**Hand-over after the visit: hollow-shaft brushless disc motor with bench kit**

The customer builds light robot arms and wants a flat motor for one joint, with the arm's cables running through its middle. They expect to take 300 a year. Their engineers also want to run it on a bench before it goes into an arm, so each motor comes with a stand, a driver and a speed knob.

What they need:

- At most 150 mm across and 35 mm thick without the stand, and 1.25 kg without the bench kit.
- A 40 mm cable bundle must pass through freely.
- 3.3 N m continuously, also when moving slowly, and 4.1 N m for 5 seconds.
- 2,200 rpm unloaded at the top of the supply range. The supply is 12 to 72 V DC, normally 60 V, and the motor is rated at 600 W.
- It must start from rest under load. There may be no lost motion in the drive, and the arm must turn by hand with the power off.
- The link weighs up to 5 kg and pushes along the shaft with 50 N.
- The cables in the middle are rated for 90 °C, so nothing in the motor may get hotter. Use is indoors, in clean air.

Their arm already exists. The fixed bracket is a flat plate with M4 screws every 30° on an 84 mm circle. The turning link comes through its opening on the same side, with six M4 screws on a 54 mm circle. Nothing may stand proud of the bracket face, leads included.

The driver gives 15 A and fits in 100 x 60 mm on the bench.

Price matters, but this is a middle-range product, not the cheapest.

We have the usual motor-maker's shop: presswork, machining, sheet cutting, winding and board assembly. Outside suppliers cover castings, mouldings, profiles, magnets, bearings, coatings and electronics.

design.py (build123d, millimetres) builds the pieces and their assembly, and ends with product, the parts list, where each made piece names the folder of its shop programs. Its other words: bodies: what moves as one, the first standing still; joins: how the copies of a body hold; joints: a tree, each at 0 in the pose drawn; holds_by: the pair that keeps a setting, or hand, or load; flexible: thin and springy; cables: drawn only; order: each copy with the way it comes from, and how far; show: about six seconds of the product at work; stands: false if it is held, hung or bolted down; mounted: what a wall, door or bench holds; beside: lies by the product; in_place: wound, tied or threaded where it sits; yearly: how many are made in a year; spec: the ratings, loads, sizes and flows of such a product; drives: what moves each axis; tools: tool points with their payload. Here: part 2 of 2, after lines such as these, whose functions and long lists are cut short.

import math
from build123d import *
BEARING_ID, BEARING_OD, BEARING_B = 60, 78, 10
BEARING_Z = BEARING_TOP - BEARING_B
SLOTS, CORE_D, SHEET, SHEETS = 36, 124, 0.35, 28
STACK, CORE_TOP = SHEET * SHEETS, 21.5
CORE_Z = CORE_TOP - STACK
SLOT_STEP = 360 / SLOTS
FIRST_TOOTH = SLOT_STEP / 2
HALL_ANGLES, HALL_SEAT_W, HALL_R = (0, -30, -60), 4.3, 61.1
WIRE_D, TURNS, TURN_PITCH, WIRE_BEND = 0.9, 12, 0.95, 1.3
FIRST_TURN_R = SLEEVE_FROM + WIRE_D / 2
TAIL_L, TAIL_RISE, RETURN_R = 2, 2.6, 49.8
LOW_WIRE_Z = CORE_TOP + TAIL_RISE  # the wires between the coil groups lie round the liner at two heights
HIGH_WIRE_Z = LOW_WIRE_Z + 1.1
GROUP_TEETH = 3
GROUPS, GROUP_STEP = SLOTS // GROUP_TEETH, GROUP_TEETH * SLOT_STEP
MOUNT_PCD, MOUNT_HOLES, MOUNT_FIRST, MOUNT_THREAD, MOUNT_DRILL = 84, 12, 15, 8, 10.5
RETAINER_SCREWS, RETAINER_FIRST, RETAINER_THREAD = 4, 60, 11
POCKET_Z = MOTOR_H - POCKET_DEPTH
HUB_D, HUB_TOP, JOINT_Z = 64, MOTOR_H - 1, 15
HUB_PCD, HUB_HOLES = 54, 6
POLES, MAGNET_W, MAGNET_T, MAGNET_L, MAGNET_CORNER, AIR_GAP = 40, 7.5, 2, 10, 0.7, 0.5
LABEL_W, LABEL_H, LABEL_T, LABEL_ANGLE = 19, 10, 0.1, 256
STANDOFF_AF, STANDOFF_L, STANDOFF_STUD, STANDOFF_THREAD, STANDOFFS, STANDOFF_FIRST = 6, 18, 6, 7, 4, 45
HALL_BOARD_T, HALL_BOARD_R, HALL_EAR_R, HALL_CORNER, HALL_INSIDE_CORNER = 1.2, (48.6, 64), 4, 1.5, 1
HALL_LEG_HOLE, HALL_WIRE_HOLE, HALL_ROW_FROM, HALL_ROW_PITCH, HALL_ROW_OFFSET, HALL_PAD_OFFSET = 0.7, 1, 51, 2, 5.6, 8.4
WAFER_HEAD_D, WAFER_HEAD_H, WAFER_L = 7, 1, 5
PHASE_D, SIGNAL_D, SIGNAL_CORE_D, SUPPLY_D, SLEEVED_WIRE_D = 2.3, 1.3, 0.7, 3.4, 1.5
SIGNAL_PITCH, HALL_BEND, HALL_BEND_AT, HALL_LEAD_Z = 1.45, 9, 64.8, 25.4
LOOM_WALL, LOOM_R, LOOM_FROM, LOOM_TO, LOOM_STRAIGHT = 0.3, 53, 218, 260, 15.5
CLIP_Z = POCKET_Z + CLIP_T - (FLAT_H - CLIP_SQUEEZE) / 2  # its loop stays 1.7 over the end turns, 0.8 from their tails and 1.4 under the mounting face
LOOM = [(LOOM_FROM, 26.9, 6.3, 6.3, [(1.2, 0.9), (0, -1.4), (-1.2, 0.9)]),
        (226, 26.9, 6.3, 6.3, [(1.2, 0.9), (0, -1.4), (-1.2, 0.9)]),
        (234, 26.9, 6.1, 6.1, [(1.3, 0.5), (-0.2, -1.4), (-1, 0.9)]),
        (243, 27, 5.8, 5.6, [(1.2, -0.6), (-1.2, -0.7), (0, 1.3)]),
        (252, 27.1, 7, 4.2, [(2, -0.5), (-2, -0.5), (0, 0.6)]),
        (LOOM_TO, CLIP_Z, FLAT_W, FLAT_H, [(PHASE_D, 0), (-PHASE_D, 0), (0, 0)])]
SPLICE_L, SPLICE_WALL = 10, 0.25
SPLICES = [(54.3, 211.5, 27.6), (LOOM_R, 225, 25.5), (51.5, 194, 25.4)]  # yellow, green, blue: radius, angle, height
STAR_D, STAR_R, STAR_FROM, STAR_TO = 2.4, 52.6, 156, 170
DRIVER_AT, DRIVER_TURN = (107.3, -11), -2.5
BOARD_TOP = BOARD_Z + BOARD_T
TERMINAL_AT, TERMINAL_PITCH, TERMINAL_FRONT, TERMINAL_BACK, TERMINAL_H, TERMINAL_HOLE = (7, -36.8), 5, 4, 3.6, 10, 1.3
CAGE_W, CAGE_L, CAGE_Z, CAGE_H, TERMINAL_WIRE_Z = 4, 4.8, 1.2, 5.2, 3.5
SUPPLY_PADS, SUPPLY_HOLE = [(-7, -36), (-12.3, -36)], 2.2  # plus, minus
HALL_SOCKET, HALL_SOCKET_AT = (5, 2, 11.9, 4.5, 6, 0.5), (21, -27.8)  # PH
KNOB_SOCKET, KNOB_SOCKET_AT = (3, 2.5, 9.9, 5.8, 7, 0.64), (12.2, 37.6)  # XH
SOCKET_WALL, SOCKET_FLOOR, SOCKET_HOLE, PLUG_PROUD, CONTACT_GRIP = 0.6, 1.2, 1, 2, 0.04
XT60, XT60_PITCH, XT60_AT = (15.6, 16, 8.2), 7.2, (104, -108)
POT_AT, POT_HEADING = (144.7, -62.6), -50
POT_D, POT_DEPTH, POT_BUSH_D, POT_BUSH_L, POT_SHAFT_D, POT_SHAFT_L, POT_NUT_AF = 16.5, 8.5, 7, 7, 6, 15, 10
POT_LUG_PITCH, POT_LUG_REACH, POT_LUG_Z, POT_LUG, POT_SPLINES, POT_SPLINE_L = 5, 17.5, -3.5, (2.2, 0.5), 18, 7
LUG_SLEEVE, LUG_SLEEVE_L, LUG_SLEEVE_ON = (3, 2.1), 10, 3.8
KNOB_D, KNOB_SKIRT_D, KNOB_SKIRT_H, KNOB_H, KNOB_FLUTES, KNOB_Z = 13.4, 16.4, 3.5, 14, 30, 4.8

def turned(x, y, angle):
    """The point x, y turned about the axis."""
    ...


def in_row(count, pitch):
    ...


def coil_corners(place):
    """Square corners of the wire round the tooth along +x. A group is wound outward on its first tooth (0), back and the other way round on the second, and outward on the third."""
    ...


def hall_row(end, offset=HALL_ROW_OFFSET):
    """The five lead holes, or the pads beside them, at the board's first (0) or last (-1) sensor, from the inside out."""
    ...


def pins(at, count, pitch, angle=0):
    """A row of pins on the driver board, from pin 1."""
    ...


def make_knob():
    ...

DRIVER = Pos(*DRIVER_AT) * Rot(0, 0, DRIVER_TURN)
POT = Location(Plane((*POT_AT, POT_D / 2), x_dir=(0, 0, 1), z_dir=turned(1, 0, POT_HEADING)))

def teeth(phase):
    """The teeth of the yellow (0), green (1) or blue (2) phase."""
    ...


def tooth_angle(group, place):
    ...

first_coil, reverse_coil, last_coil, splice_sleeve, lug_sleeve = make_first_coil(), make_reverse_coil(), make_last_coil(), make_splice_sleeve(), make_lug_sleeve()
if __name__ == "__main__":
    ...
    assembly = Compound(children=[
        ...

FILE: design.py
        *[POT * Pos(x, -POT_LUG_REACH, POT_LUG_Z) * lug_sleeve for x in in_row(3, POT_LUG_PITCH)],  # Lug sleeve
        POT * Pos(0, 0, KNOB_Z) * make_knob(),  # Knob-1
    ])


# Wiring

def cable(d, colour, points, start, end):
    """A lead through the points; it leaves along start and arrives along end."""
    points = [Vector(p) for p in points]
    steps = [(b - a) / (b - a).length ** 2 for a, b in zip(points, points[1:])]
    ways = [Vector(start), *(a + b for a, b in zip(steps, steps[1:])), Vector(end)]
    rounded = lambda v: [round(c, 3) for c in v]
    return {"d": d, "finish": colour, "through": [["stator", rounded(p), rounded(way.normalized())] for p, way in zip(points, ways)]}


def bundle(way, side):
    """The lead that lies side mm to the left in a flat bundle; the way's points are (x, y, z, roll of the bundle)."""
    middle = [Vector(point[:3]) for point in way]
    headings = [(b - a).normalized() for a, b in zip([middle[0], *middle], [*middle[1:], middle[-1]])]
    lefts = [Vector(0, 0, 1).cross(heading).normalized() for heading in headings]
    return [at + left.rotate(Axis((0, 0, 0), heading), roll) * side for at, left, heading, (*_, roll) in zip(middle, lefts, headings, way)]


def round_hub(radius, angle, z, along=0):
    return (*turned(radius, along, angle), z)


def tangent(angle, way=1):
    return (*turned(0, way, angle), 0)


def at_driver(x, y, z):
    return (DRIVER * Pos(x, y, z)).position


def from_driver(x, y, z):
    return (*turned(x, y, DRIVER_TURN), z)


def coil_end(group, place, end):
    """The start (0) or finish (-1) of a coil's wire."""
    x, y, z = coil_corners(place)[end]
    return round_hub(x, tooth_angle(group, place), CORE_Z + z, y)


def crossover(group, place):
    """Across the slot to the group's next coil."""
    return cable(WIRE_D, ENAMEL, [coil_end(group, place, -1), coil_end(group, place + 1, 0)], tangent(tooth_angle(group, place)), tangent(tooth_angle(group, place + 1)))


def jumper(group):
    """From a coil group round the liner to the next one of its phase, outside one jumper and then over the next group's tail."""
    leaves, arrives = tooth_angle(group, 2), tooth_angle(group + 3, 0)
    way = ((RETURN_R, 19, HIGH_WIRE_Z - 0.3), (FIRST_TURN_R, 31, HIGH_WIRE_Z), (FIRST_TURN_R, 43, HIGH_WIRE_Z), (FIRST_TURN_R, 55, LOW_WIRE_Z))
    over = [round_hub(radius, leaves + angle, z) for radius, angle, z in way]
    return cable(WIRE_D, ENAMEL, [coil_end(group, 2, -1), *over, coil_end(group + 3, 0, 0)], tangent(leaves + FIRST_TOOTH), tangent(arrives - FIRST_TOOTH))


def neutral(group, over):
    """From a phase's first coil group back to the star point."""
    leaves = tooth_angle(group, 0)
    star = round_hub(STAR_R, STAR_TO, CORE_TOP + WIRE_BEND + (WIRE_D + STAR_D) / 2)
    return cable(WIRE_D, ENAMEL, [coil_end(group, 0, 0), *[round_hub(*p) for p in over], star], tangent(leaves - FIRST_TOOTH, -1), tangent(STAR_TO, -1))


def in_sleeve(phase, first):
    """A lead's way in the lead sleeve's bend, from the first angle on."""
    return [round_hub(LOOM_R + places[phase][0], angle, z + places[phase][1]) for angle, z, _, _, places in LOOM if angle >= first]


def in_splice(phase, end):
    """The middle (0) of a phase's splice sleeve, or its end toward the winding (-1) or the lead (1)."""
    return round_hub(*SPLICES[phase], end * SPLICE_L / 2)


def winding_end(phase, over):
    """A phase's last wire in its thin white sleeving, up to the joint with its lead."""
    group = GROUP_TEETH + phase
    points = [coil_end(group, 2, -1), *[round_hub(*p) for p in over], in_splice(phase, -1), in_splice(phase, 0)]
    return cable(SLEEVED_WIRE_D, "#ecece8 rubber", points, tangent(tooth_angle(group, 2)), tangent(SPLICES[phase][1]))


def phase_lead(phase, colour, pole, way):
    x, y = pins(TERMINAL_AT, 3, TERMINAL_PITCH)[pole]
    joint = SPLICES[phase][1]
    straight = [round_hub(LOOM_R + LOOM[-1][4][phase][0], LOOM_TO, CLIP_Z, LOOM_STRAIGHT * k / 3) for k in (1, 2, 3)]
    clamped = [at_driver(x, y - out, BOARD_TOP + TERMINAL_WIRE_Z) for out in (TERMINAL_FRONT + 1, -1.3)]
    return cable(PHASE_D, colour, [in_splice(phase, 0), in_splice(phase, 1), *in_sleeve(phase, joint + SLOT_STEP), *straight, *way, *clamped], tangent(joint), from_driver(0, 1, 0))


def hall_lead_end(k):
    """The tinned core comes up through its hole, and is bent over and soldered along the pad."""
    top = POCKET_Z + HALL_BOARD_T + SIGNAL_CORE_D / 2
    points = [(*hall_row(-1)[k], POCKET_Z), (*hall_row(-1)[k], top - SIGNAL_CORE_D / 2), (*hall_row(-1, HALL_ROW_OFFSET + 1)[k], top + 0.3), (*hall_row(-1, HALL_PAD_OFFSET + 1.2)[k], top)]
    return cable(SIGNAL_CORE_D, "tin", points, (0, 0, 1), tangent(HALL_ANGLES[-1]))


def hall_lead(k, colour):
    """Under the board it bends round the last sensor's bare legs, then crosses the rim."""
    side = (k - 2) * SIGNAL_PITCH
    pin = pins(HALL_SOCKET_AT, *HALL_SOCKET[:2], 90)[k]
    mouth = BOARD_TOP + HALL_SOCKET[4] + PLUG_PROUD
    under = [round_hub(HALL_BEND_AT + out, HALL_ANGLES[-1], HALL_LEAD_Z, along) for out, along in (turned(side - HALL_BEND, 0, angle) for angle in (0, 35, 70))]
    way = [(29.5, -71, 25, 0), (35, -84, 19, 0), (42, -96, 11, 0), (62, -117, 5.5, 0), (100, -127, 9.4, 0), (135, -119, 10, 0), (168, -97, 7, 0), (180, -70, 11, 40), (172, -55, 21, 90), (161, -46, 28, 140)]
    plug = [at_driver(pin[0] + 19, pin[1] - 1, mouth + 4.5), at_driver(pin[0] + 6, pin[1], mouth + 5.5), at_driver(*pin, mouth - 0.5), at_driver(*pin, mouth - 2)]
    return cable(SIGNAL_D, colour, [(*hall_row(-1)[k], POCKET_Z), *under, *bundle(way, side), *plug], (*turned(0, -0.7, HALL_ANGLES[-1]), -0.7), (0, 0, -1))


def knob_lead(k, colour):
    """Ground (0) goes to the lug at the anticlockwise stop, 5 V (2) to the one at the clockwise stop."""
    pin = pins(KNOB_SOCKET_AT, *KNOB_SOCKET[:2])[k]
    mouth = BOARD_TOP + KNOB_SOCKET[4] + PLUG_PROUD
    lug = lambda out: (POT * Pos((k - 1) * POT_LUG_PITCH, -POT_LUG_REACH - out, POT_LUG_Z)).position
    plug = [at_driver(*pin, mouth - 2), at_driver(*pin, mouth - 0.5), at_driver(pin[0] + 0.5, pin[1] + 6, mouth + 6.5)]
    way = [(126, 49, 33, 180), (133, 66, 26, 180), (146, 72, 20, 180), (166, 54, 13, 170), (177, 17, 8, 130), (173, -20, 8.2, 90)]
    return cable(SIGNAL_D, colour, [*plug, *bundle(way, (k - 1) * SIGNAL_PITCH), lug(LUG_SLEEVE_L - LUG_SLEEVE_ON + 1), lug(0)], (0, 0, 1), (*turned(0, -1, POT_HEADING), 0))


def supply_lead(colour, pad, pole, way):
    return cable(SUPPLY_D, colour, [at_driver(*pad, BOARD_TOP), *way, (XT60_AT[0] + pole * XT60_PITCH / 2, XT60_AT[1], XT60[2] / 2)], (-0.1, -0.68, 0.72), (0, -1, 0))


def copies(name, count):
    return [f"{name}-{k + 1}" for k in range(count)]


def female(d, pitch, top, bottom):
    return {"male": False, "d": d, "pitch": pitch, "from": list(top), "to": list(bottom)}


def male(d, pitch, top, bottom):
    return {**female(d, pitch, top, bottom), "male": True}


def put(names, way=(0, 0, 1), travel=40):
    return {"put": [names] if isinstance(names, str) else names, "from": list(way), "travel": travel}


ENAMEL, BRIGHT, BELOW = "#c01c14 paint", "aluminium", (0, 0, -1)
PHASE_NAMES = ("Yellow", "Green", "Blue")
SLEEVES = {tooth: f"{name} tooth sleeve-{k + 1}" for phase, name in enumerate(PHASE_NAMES) for k, tooth in enumerate(teeth(phase))}
COIL_NAMES = ("First coil", "Reverse coil", "Last coil")
COILS = [f"{name}-{group + 1}" for group in range(GROUPS) for name in COIL_NAMES]
LAMINATIONS, MAGNETS, SENSORS, TRANSISTORS = copies("Lamination", SHEETS), copies("Magnet", POLES), copies("Hall sensor", 3), copies("Transistor", 6)
BEARING = ["Bearing outer ring-1", "Bearing inner ring-1", "Bearing balls-1", *copies("Bearing seal", 2)]
LUG_SLEEVES = copies("Lug sleeve", 3)
POTENTIOMETER = ["Potentiometer body-1", "Potentiometer shaft-1", "Potentiometer nut-1"]
ON_BOARD = ["Can capacitor-1", "Choke-1", "Bulk capacitor-1", "Feed capacitor-1", "Hall socket-1", "Spare socket-1", "Knob socket-1"]
BEARING_NAME = "thin section ball bearing 6812-2RS C3, 60 x 78 x 10, sealed, 11.4 kN"
SLEEVE_NAME = "heat-shrink sleeve 12 mm, 2 to 1, polyolefin, 600 V, cut to 13"
TERMINAL_NAME = "screw terminal block KF301-5.0-3P, 3 poles, pcb 5.00 mm, 1.5 mm2, 16 A to IEC"
POT_NAME = "potentiometer WH148 B10K, 10 kohm linear, 0.125 W, splined shaft 15, with nut"
POT_AXIS = [*turned(1, 0, POT_HEADING), 0]

product = {
    "name": "Hollow-shaft brushless disc motor with driver",
    "yearly": 300,
    "pieces": {
        "Stator hub": {"folder": "stator_hub", "material": "aluminium 6061-T6", "finish": BRIGHT},
        "Bearing retainer": {"folder": "bearing_retainer", "material": "aluminium 6061-T6", "finish": BRIGHT},
        "Lamination": {"folder": "lamination", "material": "electrical steel M270-35A", "finish": "grey steel"},
        "Root liner": {"folder": "root_liner", "material": "PET", "finish": "clear", "flexible": True},  # self-adhesive motor film, class B
        **{name: {"folder": name.lower().replace(" ", "_"), "material": "copper", "finish": ENAMEL, "flexible": True} for name in COIL_NAMES},
        "Hall board": {"folder": "hall_board", "material": "FR4", "finish": "#12692c plastic"},
        "Rotor hub": {"folder": "rotor_hub", "material": "aluminium 6061-T6", "finish": BRIGHT},
        "Back plate": {"folder": "back_plate", "material": "aluminium 6061-T6", "finish": BRIGHT},
        "Magnet ring": {"folder": "magnet_ring", "material": "mild steel S235", "finish": "black paint"},
        "Base plate": {"folder": "base_plate", "material": "aluminium 6061-T6", "finish": BRIGHT},
        "Heat sink": {"folder": "heat_sink", "material": "aluminium 6063-T6", "finish": BRIGHT},
        "Thermal pad": {"folder": "thermal_pad", "material": "silicone", "finish": "grey rubber"},
        "Driver board": {"folder": "driver_board", "material": "FR4", "finish": "#12692c plastic"},
        **{f"{name} tooth sleeve": {"bought": SLEEVE_NAME, "material": "polyolefin", "finish": f"{colour} plastic", "grams": 0.17, "flexible": True}
           for name, colour in zip(PHASE_NAMES, ("#dcb60c", "#12875a", "#2c52b4"))},
        "Star point": {"bought": "heat-shrink end cap 4 mm, polyolefin, 600 V, 13 long", "material": "polyolefin", "finish": "white plastic", "grams": 0.3},
        "Lug sleeve": {"bought": "heat-shrink sleeve 3 mm, 2 to 1, polyolefin, 600 V, cut to 10", "material": "polyolefin", "finish": "black plastic", "grams": 0.04, "flexible": True},
        "Splice sleeve": {"bought": "heat-shrink sleeve 3 mm, 2 to 1, polyolefin, 600 V, white, cut to 10", "material": "polyolefin", "finish": "white plastic", "grams": 0.04, "flexible": True},
        "Lead sleeve": {"bought": "heat-shrink sleeve 8 mm, 2 to 1, polyolefin, 600 V, cut to 55", "material": "polyolefin", "finish": "white plastic", "grams": 0.5, "flexible": True},
        "Cable clip": {"bought": "nylon flat-cable clip for 7.5 x 3, 9 wide, M3, natural", "material": "PA6", "finish": "#dcdcd6 plastic", "grams": 0.3, "flexible": True},
        "Hall sensor": {"bought": "Hall sensor SS41F, latching, open collector, 5 V, TO-92S", "material": "epoxy", "finish": "black plastic", "grams": 0.1},
        "Magnet": {"bought": "neodymium magnet N45SH, 10 x 7.5 x 2, back ground to R64.6, magnetised through its thickness, nickel plated", "material": "neodymium", "finish": "nickel", "grams": 1.12},
        "Label": {"bought": "self-adhesive oval label 19 x 10", "material": "PET", "finish": "#d8cdd4 plastic", "grams": 0.02},
        "Bearing outer ring": {"bought": BEARING_NAME, "material": "bearing steel", "finish": "ground steel", "grams": 49},
        "Bearing inner ring": {"bought": BEARING_NAME, "material": "bearing steel", "finish": "ground steel", "grams": 41},
        "Bearing balls": {"bought": BEARING_NAME, "material": "bearing steel", "finish": "ground steel", "grams": 12},
        "Bearing seal": {"bought": BEARING_NAME, "material": "rubber NBR", "finish": "black rubber", "grams": 2},
        "Standoff": {"bought": "male-female hexagon standoff M4 x 18 + 6, 6 across flats, brass", "material": "brass", "finish": "brass", "grams": 4.6,
                     "threads": [male(4, 0.7, (0, 0, 0), (0, 0, -STANDOFF_STUD)), female(4, 0.7, (0, 0, STANDOFF_L), (0, 0, STANDOFF_L - STANDOFF_THREAD))]},
        "Stand screw": {"bought": "ISO10642 M4x10", "finish": "stainless steel"},
        "Rotor screw": {"bought": "ISO4762 M4x16", "finish": "stainless steel"},
        "Retainer screw": {"bought": "ISO10642 M4x22", "finish": "stainless steel"},
        "Driver screw": {"bought": "ISO7380 M3x12", "finish": "stainless steel"},
        "Wafer screw": {"bought": "wafer-head screw M3 x 5, head 7, cross recess", "material": "steel", "finish": "nickel", "grams": 0.5, "threads": [male(3, 0.5, (0, 0, 0), (0, 0, -WAFER_L))]},
        "Dowel": {"bought": "ISO2338 3x8"},
        "Washer": {"bought": "NYLON M3", "finish": "white plastic"},
        "Spacer": {"bought": "round spacer M3 x 6, bore 3.2, outside 6, nylon", "material": "PA6", "finish": "white plastic", "grams": 0.14},
        "Transistor": {"bought": "N-channel MOSFET IRFB4110, 100 V, 120 A, TO-220", "material": "epoxy", "finish": "black plastic", "grams": 2},
        "Bulk capacitor": {"bought": "electrolytic capacitor 560 uF 100 V, low impedance, 105 C, case 16 x 25, 27 over its sleeve", "material": "aluminium", "finish": "#123f38 plastic", "grams": 9},
        "Feed capacitor": {"bought": "electrolytic capacitor 150 uF 100 V, 10 x 20", "material": "aluminium", "finish": "#123f38 plastic", "grams": 2.6},
        "Can capacitor": {"bought": "surface-mount electrolytic capacitor 100 uF 35 V, 6.3 x 7.7", "material": "aluminium", "finish": "aluminium", "grams": 0.4},
        "Choke": {"bought": "shielded power inductor 100 uH 0.6 A, 7.3 x 7.3 x 4.5", "material": "ferrite", "finish": "#38383c matt plastic", "grams": 0.9},
        "Terminal housing": {"bought": TERMINAL_NAME, "material": "pa66", "finish": "#2447a8 plastic", "grams": 0.8},
        "Terminal clamps": {"bought": TERMINAL_NAME, "material": "brass, tinned", "finish": "tin", "grams": 2.2},
        "Hall socket": {"bought": "JST PH socket, 5 ways, upright, 2 A", "material": "pa66", "finish": "white plastic", "grams": 0.3},
        "Spare socket": {"bought": "JST PH socket, 7 ways, upright, 2 A", "material": "pa66", "finish": "white plastic", "grams": 0.4},
        "Knob socket": {"bought": "JST XH socket, 3 ways, upright, 3 A", "material": "pa66", "finish": "white plastic", "grams": 0.35},
        "Hall plug": {"bought": "JST PH plug with crimp contacts, 5 ways, 2 A", "material": "pa66", "finish": "white plastic", "grams": 0.35},
        "Knob plug": {"bought": "JST XH plug with crimp contacts, 3 ways, 3 A", "material": "pa66", "finish": "white plastic", "grams": 0.4},
        "Supply plug": {"bought": "XT60 plug, 2 poles, keyed, 30 A", "material": "pa66", "finish": "yellow plastic", "grams": 3.4},
        "Potentiometer body": {"bought": POT_NAME, "material": "zinc steel", "finish": "zinc steel", "grams": 6.5, "threads": [male(7, 0.75, (0, 0, 0), (0, 0, POT_BUSH_L))]},
        "Potentiometer shaft": {"bought": POT_NAME, "material": "aluminium", "finish": "aluminium", "grams": 1.6},
        "Potentiometer nut": {"bought": POT_NAME, "material": "nickel brass", "finish": "nickel", "grams": 0.9, "threads": [female(7, 0.75, (0, 0, 0), (0, 0, 2.5))]},
        "Knob": {"bought": "control knob for shaft 6 mm knurled 18T, 13 x 14, skirt 16, black", "material": "ABS", "finish": "black plastic", "grams": 1.8},
    },
    "bodies": {
        "stator": ["Stator hub-1"],
        "rotor": ["Back plate-1", "Rotor hub-1", "Magnet ring-1", "Bearing inner ring-1", "Dowel-1", "Label-1", *MAGNETS, *copies("Rotor screw", HUB_HOLES)],
        "knob": ["Potentiometer shaft-1", "Knob-1"],
    },
    "joins": [
        *[[a, b, "glue"] for a, b in zip(LAMINATIONS, LAMINATIONS[1:])],  # the sheet comes coated with bonding varnish, and the stack is baked
        [LAMINATIONS[-1], "Stator hub-1", "glue"],
        ["Root liner-1", "Stator hub-1", "glue"],  # self-adhesive; the ends of the tooth sleeves lap its fingers
        *[[name, LAMINATIONS[-1], "crimp"] for name in SLEEVES.values()],  # shrunk by heat on the whole tooth
        ["Star point-1", COILS[int(STAR_TO // SLOT_STEP) - 1], "glue"],  # a dab of silicone
        *[[name, "Hall board-1", "solder"] for name in SENSORS],  # each is also set in epoxy in its seat, across nine sheets
        ["Cable clip-1", "Lead sleeve-1", "clamp"],
        ["Bearing inner ring-1", "Rotor hub-1", "press"],  # a light k6 fit that centres it; the rotor's screws hold it
        ["Dowel-1", "Back plate-1", "press"],
        ["Magnet ring-1", "Back plate-1", "glue"],  # epoxy on the rim, against the shoulder; the magnets in their seats key it
        *[[name, "Magnet ring-1", "glue"] for name in MAGNETS],
        ["Label-1", "Magnet ring-1", "glue"],  # self-adhesive
        *[[name, "Driver board-1", "solder"] for name in (*TRANSISTORS, *ON_BOARD, "Terminal clamps-1")],
        *[[name, "Heat sink-1", "glue"] for name in copies("Thermal pad", 2)],  # self-adhesive
        ["Hall plug-1", "Hall socket-1", "press"],  # spring contacts and a friction catch, pulled by hand
        ["Knob plug-1", "Knob socket-1", "press"],  # likewise
        *[[name, "Potentiometer body-1", "crimp"] for name in LUG_SLEEVES],  # shrunk by heat
        ["Knob-1", "Potentiometer shaft-1", "press"],  # on the split, splined shaft
    ],
    "joints": [
        {"name": "spin", "type": "hinge", "on": "stator", "moves": "rotor", "at": [0, 0, BEARING_Z + BEARING_B / 2], "axis": [0, 0, 1]},
        {"name": "speed knob", "type": "hinge", "on": "stator", "moves": "knob", "at": [*POT_AT, POT_D / 2], "axis": [-c for c in POT_AXIS], "range": [0, 300],
         "holds_by": ["Potentiometer shaft-1", "Potentiometer body-1"]},
    ],
    # Direct drive; 140 turns a phase give 0.28 N m/A under load and 33 rpm/V. Rated: 12 A in the winding, 3.37 N m before drag, 600 W at 69 V, 48 W of heat in the copper.
    # Peak: the driver's 15 A, 4.2 N m before drag. Unloaded it reaches 2200 rpm at 69 V.
    # Below 300 rpm the rotor moves little air: there the driver allows about 8 A for good (20 W, 2.2 N m, under 80 C), and 15 A for 10 s.
    "drives": [{"joint": "spin", "by": ["First coil-1", "Magnet-1"], "rated": 3.3, "peak": 4.1, "speed": 13200, "brake": False}],
    "tools": [{"on": "Rotor hub-1", "at": [0, 0, HUB_TOP], "payload_kg": 5}],
    # Rails: VIN, 12 to 72 V and 11.5 A from the user's isolated supply, switched and fused at 15 A (the board has no fuse), by the XT60 plug and the red and black leads;
    #   12 V, 0.1 A from the driver's step-down converter, for the gates; 5 V, 0.05 A from its regulator, for controller, sensors and knob.
    # Motor: the six transistors of the bridge, terminal block (16 A), leads U green, V yellow, W blue (1 mm2 silicone), four coil groups a phase, star point.
    # Hall sensors: Hall board, five leads (5 V red, ground black, signals green, yellow, blue), Hall socket, controller.
    # Speed knob: three leads (5 V red, wiper yellow, ground black), knob socket, controller; 0 V at its anticlockwise stop, 5 V at the other.
    # Current: shunt, amplifier, controller, which holds the winding to 15 A. Bus: divider, controller, which drives only from 10 to 76 V, slows by coasting and reverses only from rest, so it feeds nothing back.
    # Trip: a comparator turns all six gates off at 24 A or 80 V, by the controller's break pin and without its program; the surge diodes begin at 83 V.
    # The controller is loaded with its six-step program before it is placed. The driver is for bench tests; a load that overhauls the motor needs the machine's clamp on VIN.
    # There is no brake, encoder or fan. The machine's stop button cuts VIN, and can pull the enable pin of the spare socket low, which works the same break pin.
    "cables": [
        *[crossover(group, place) for group in range(GROUPS) for place in (0, 1)],
        *[jumper(group % GROUPS) for group in range(6, 15)],
        neutral(6, []),
        neutral(7, [(FIRST_TURN_R, 197, LOW_WIRE_Z), (48.9, 184, HIGH_WIRE_Z), (49.8, 177, HIGH_WIRE_Z + 0.2)]),
        neutral(8, [(FIRST_TURN_R, 227, LOW_WIRE_Z), (FIRST_TURN_R, 214, HIGH_WIRE_Z), (FIRST_TURN_R, 201, HIGH_WIRE_Z + 0.3), (48.9, 188, HIGH_WIRE_Z + 1), (50.4, 178, HIGH_WIRE_Z + 1.2)]),
        winding_end(0, [(52, 133, 24.2), (54.6, 147, 24.2), (55.2, 162, 24.2), (55.4, 177, 24.8), (55.4, 192, 26.2)]),
        winding_end(1, [(50.5, 160, 26), (52, 170, 27.4), (53.2, 183, 27.4), (53.8, 197, 25.6), (53.8, 208, 24.8)]),
        winding_end(2, []),
        phase_lead(2, "#3f62c8 rubber", 0, [(13, -58.6, 27.6), (22.5, -73, 26), (30, -93, 14), (46, -122, 3.4), (82, -141, 2), (110, -129, 2.6), (117, -106, 8.5), (111.6, -79, 18), (107.9, -63, 23.6)]),
        phase_lead(0, "#e0c010 rubber", 1, [(11.8, -60, 26.2), (20.3, -74, 24.2), (27.4, -93, 12.6), (43.4, -123.6, 2.8), (82, -144.5, 2), (116, -133, 2.4), (126, -106, 7.5), (121.5, -79, 19), (114.7, -63, 24)]),
        phase_lead(1, "#12905c rubber", 2, [(14.6, -56.6, 27.6), (24.5, -72.2, 25.8), (32.6, -92.5, 13), (48.6, -120.4, 4), (82, -137.6, 4.6), (117, -131, 6.8), (129.6, -106, 8), (123.4, -78, 16.4), (118.4, -63, 23)]),
        *[hall_lead_end(k) for k in range(5)],
        *[hall_lead(k, f"{colour} rubber") for k, colour in enumerate(("black", "#1c2460", "#e0c010", "#0c5c3c", "#c82028"))],
        *[knob_lead(k, f"{colour} rubber") for k, colour in enumerate(("black", "#e0c010", "#c82028"))],
        supply_lead("#d23234 rubber", SUPPLY_PADS[0], 1, [(96.6, -57, 26), (95.8, -70, 22), (98, -82, 14), (102.6, -93, 6.5)]),
        supply_lead("black rubber", SUPPLY_PADS[1], -1, [(91.6, -57, 26), (91.4, -70, 21.6), (94.4, -82, 13), (98.4, -93, 5.6)]),
    ],
    "order": [
        put(LAMINATIONS[0]),
        *[put(name) for name in LAMINATIONS[1:]],
        put("Stator hub-1"),
        put("Root liner-1"),
        {"put": list(SLEEVES.values()), "in_place": "threaded"},  # slipped over the shoe at its full size, then shrunk
        *[{"put": [COILS[tooth] for tooth in teeth(phase)], "in_place": "wound"} for phase in range(3)],  # on the hub, so that no metal passes the wire; then proved against it at 500 V
        {"group": "hub in bearing", "steps": [put("Rotor hub-1"), put(BEARING, BELOW)]},  # pressed by the inner ring only
        put("@hub in bearing", BELOW),
        put("Bearing retainer-1", BELOW),
        put(copies("Retainer screw", RETAINER_SCREWS), BELOW),  # 1 N m, with threadlocker
        *[put(name, round_hub(1, angle, 0), 15) for name, angle in zip(SENSORS, HALL_ANGLES)],
        put("Hall board-1"),
        put("Star point-1"),
        {"put": copies("Splice sleeve", 3), "in_place": "threaded"},
        {"put": ["Lead sleeve-1"], "in_place": "threaded"},
        {"put": ["Cable clip-1"], "in_place": "opened"},
        put(copies("Wafer screw", 3)),  # 0.4 N m, with threadlocker
        {"group": "rotor cup", "steps": [put("Back plate-1"), put("Dowel-1"), put("Magnet ring-1"), put(MAGNETS), put("Label-1", round_hub(1, LABEL_ANGLE, 0), 10)]},
        put("@rotor cup", BELOW),  # let in on three jacking screws against the magnets' pull of up to 250 N; the hub is turned until the dowel enters
        put(copies("Rotor screw", HUB_HOLES), BELOW),  # 1.5 N m, with threadlocker
        put(copies("Standoff", STANDOFFS)),
        put("Base plate-1"),
        put(copies("Stand screw", STANDOFFS)),  # 1 N m, with a spanner on the standoff
        {"group": "board", "steps": [put("Driver board-1"), put(ON_BOARD), put(["Terminal housing-1", "Terminal clamps-1"]), put(TRANSISTORS, BELOW)]},
        {"group": "driver", "steps": [put("Heat sink-1"), put(copies("Thermal pad", 2)), put(copies("Spacer", 6)), put("@board"), put(copies("Washer", 2)), put(copies("Driver screw", 6))]},
        put("@driver"),
        put(["Hall plug-1", "Knob plug-1"]),
        put("Supply plug-1"),
        put(POTENTIOMETER),
        {"put": LUG_SLEEVES, "in_place": "threaded"},
        put("Knob-1", POT_AXIS, 20),
    ],
    "show": [
        {"light": True, "seconds": 0.3},
        {"move": {"spin": 9}, "seconds": 0.5},
        {"move": {"speed knob": 90, "spin": 120}, "seconds": 1.4},
        {"move": {"speed knob": 240, "spin": 720}, "seconds": 2.4, "steady": True},
        {"move": {"speed knob": 0, "spin": 1080}, "seconds": 1.6},
    ],
    "stands": False,
    "mounted": ["Stator hub-1", "Heat sink-1"],
    "beside": ["Potentiometer body-1", "Supply plug-1"],
    "spec": {"grams": 1385, "volts": 60, "watts": 600, "mates": [["Stator hub-1", f"PCD {MOUNT_PCD}"], ["Rotor hub-1", f"PCD {HUB_PCD}"]],
             "loads": [{"joint": "spin", "newton_metres": 4.1}, {"on": "Rotor hub-1", "newtons": 50, "way": [0, 0, -1]}]},
}
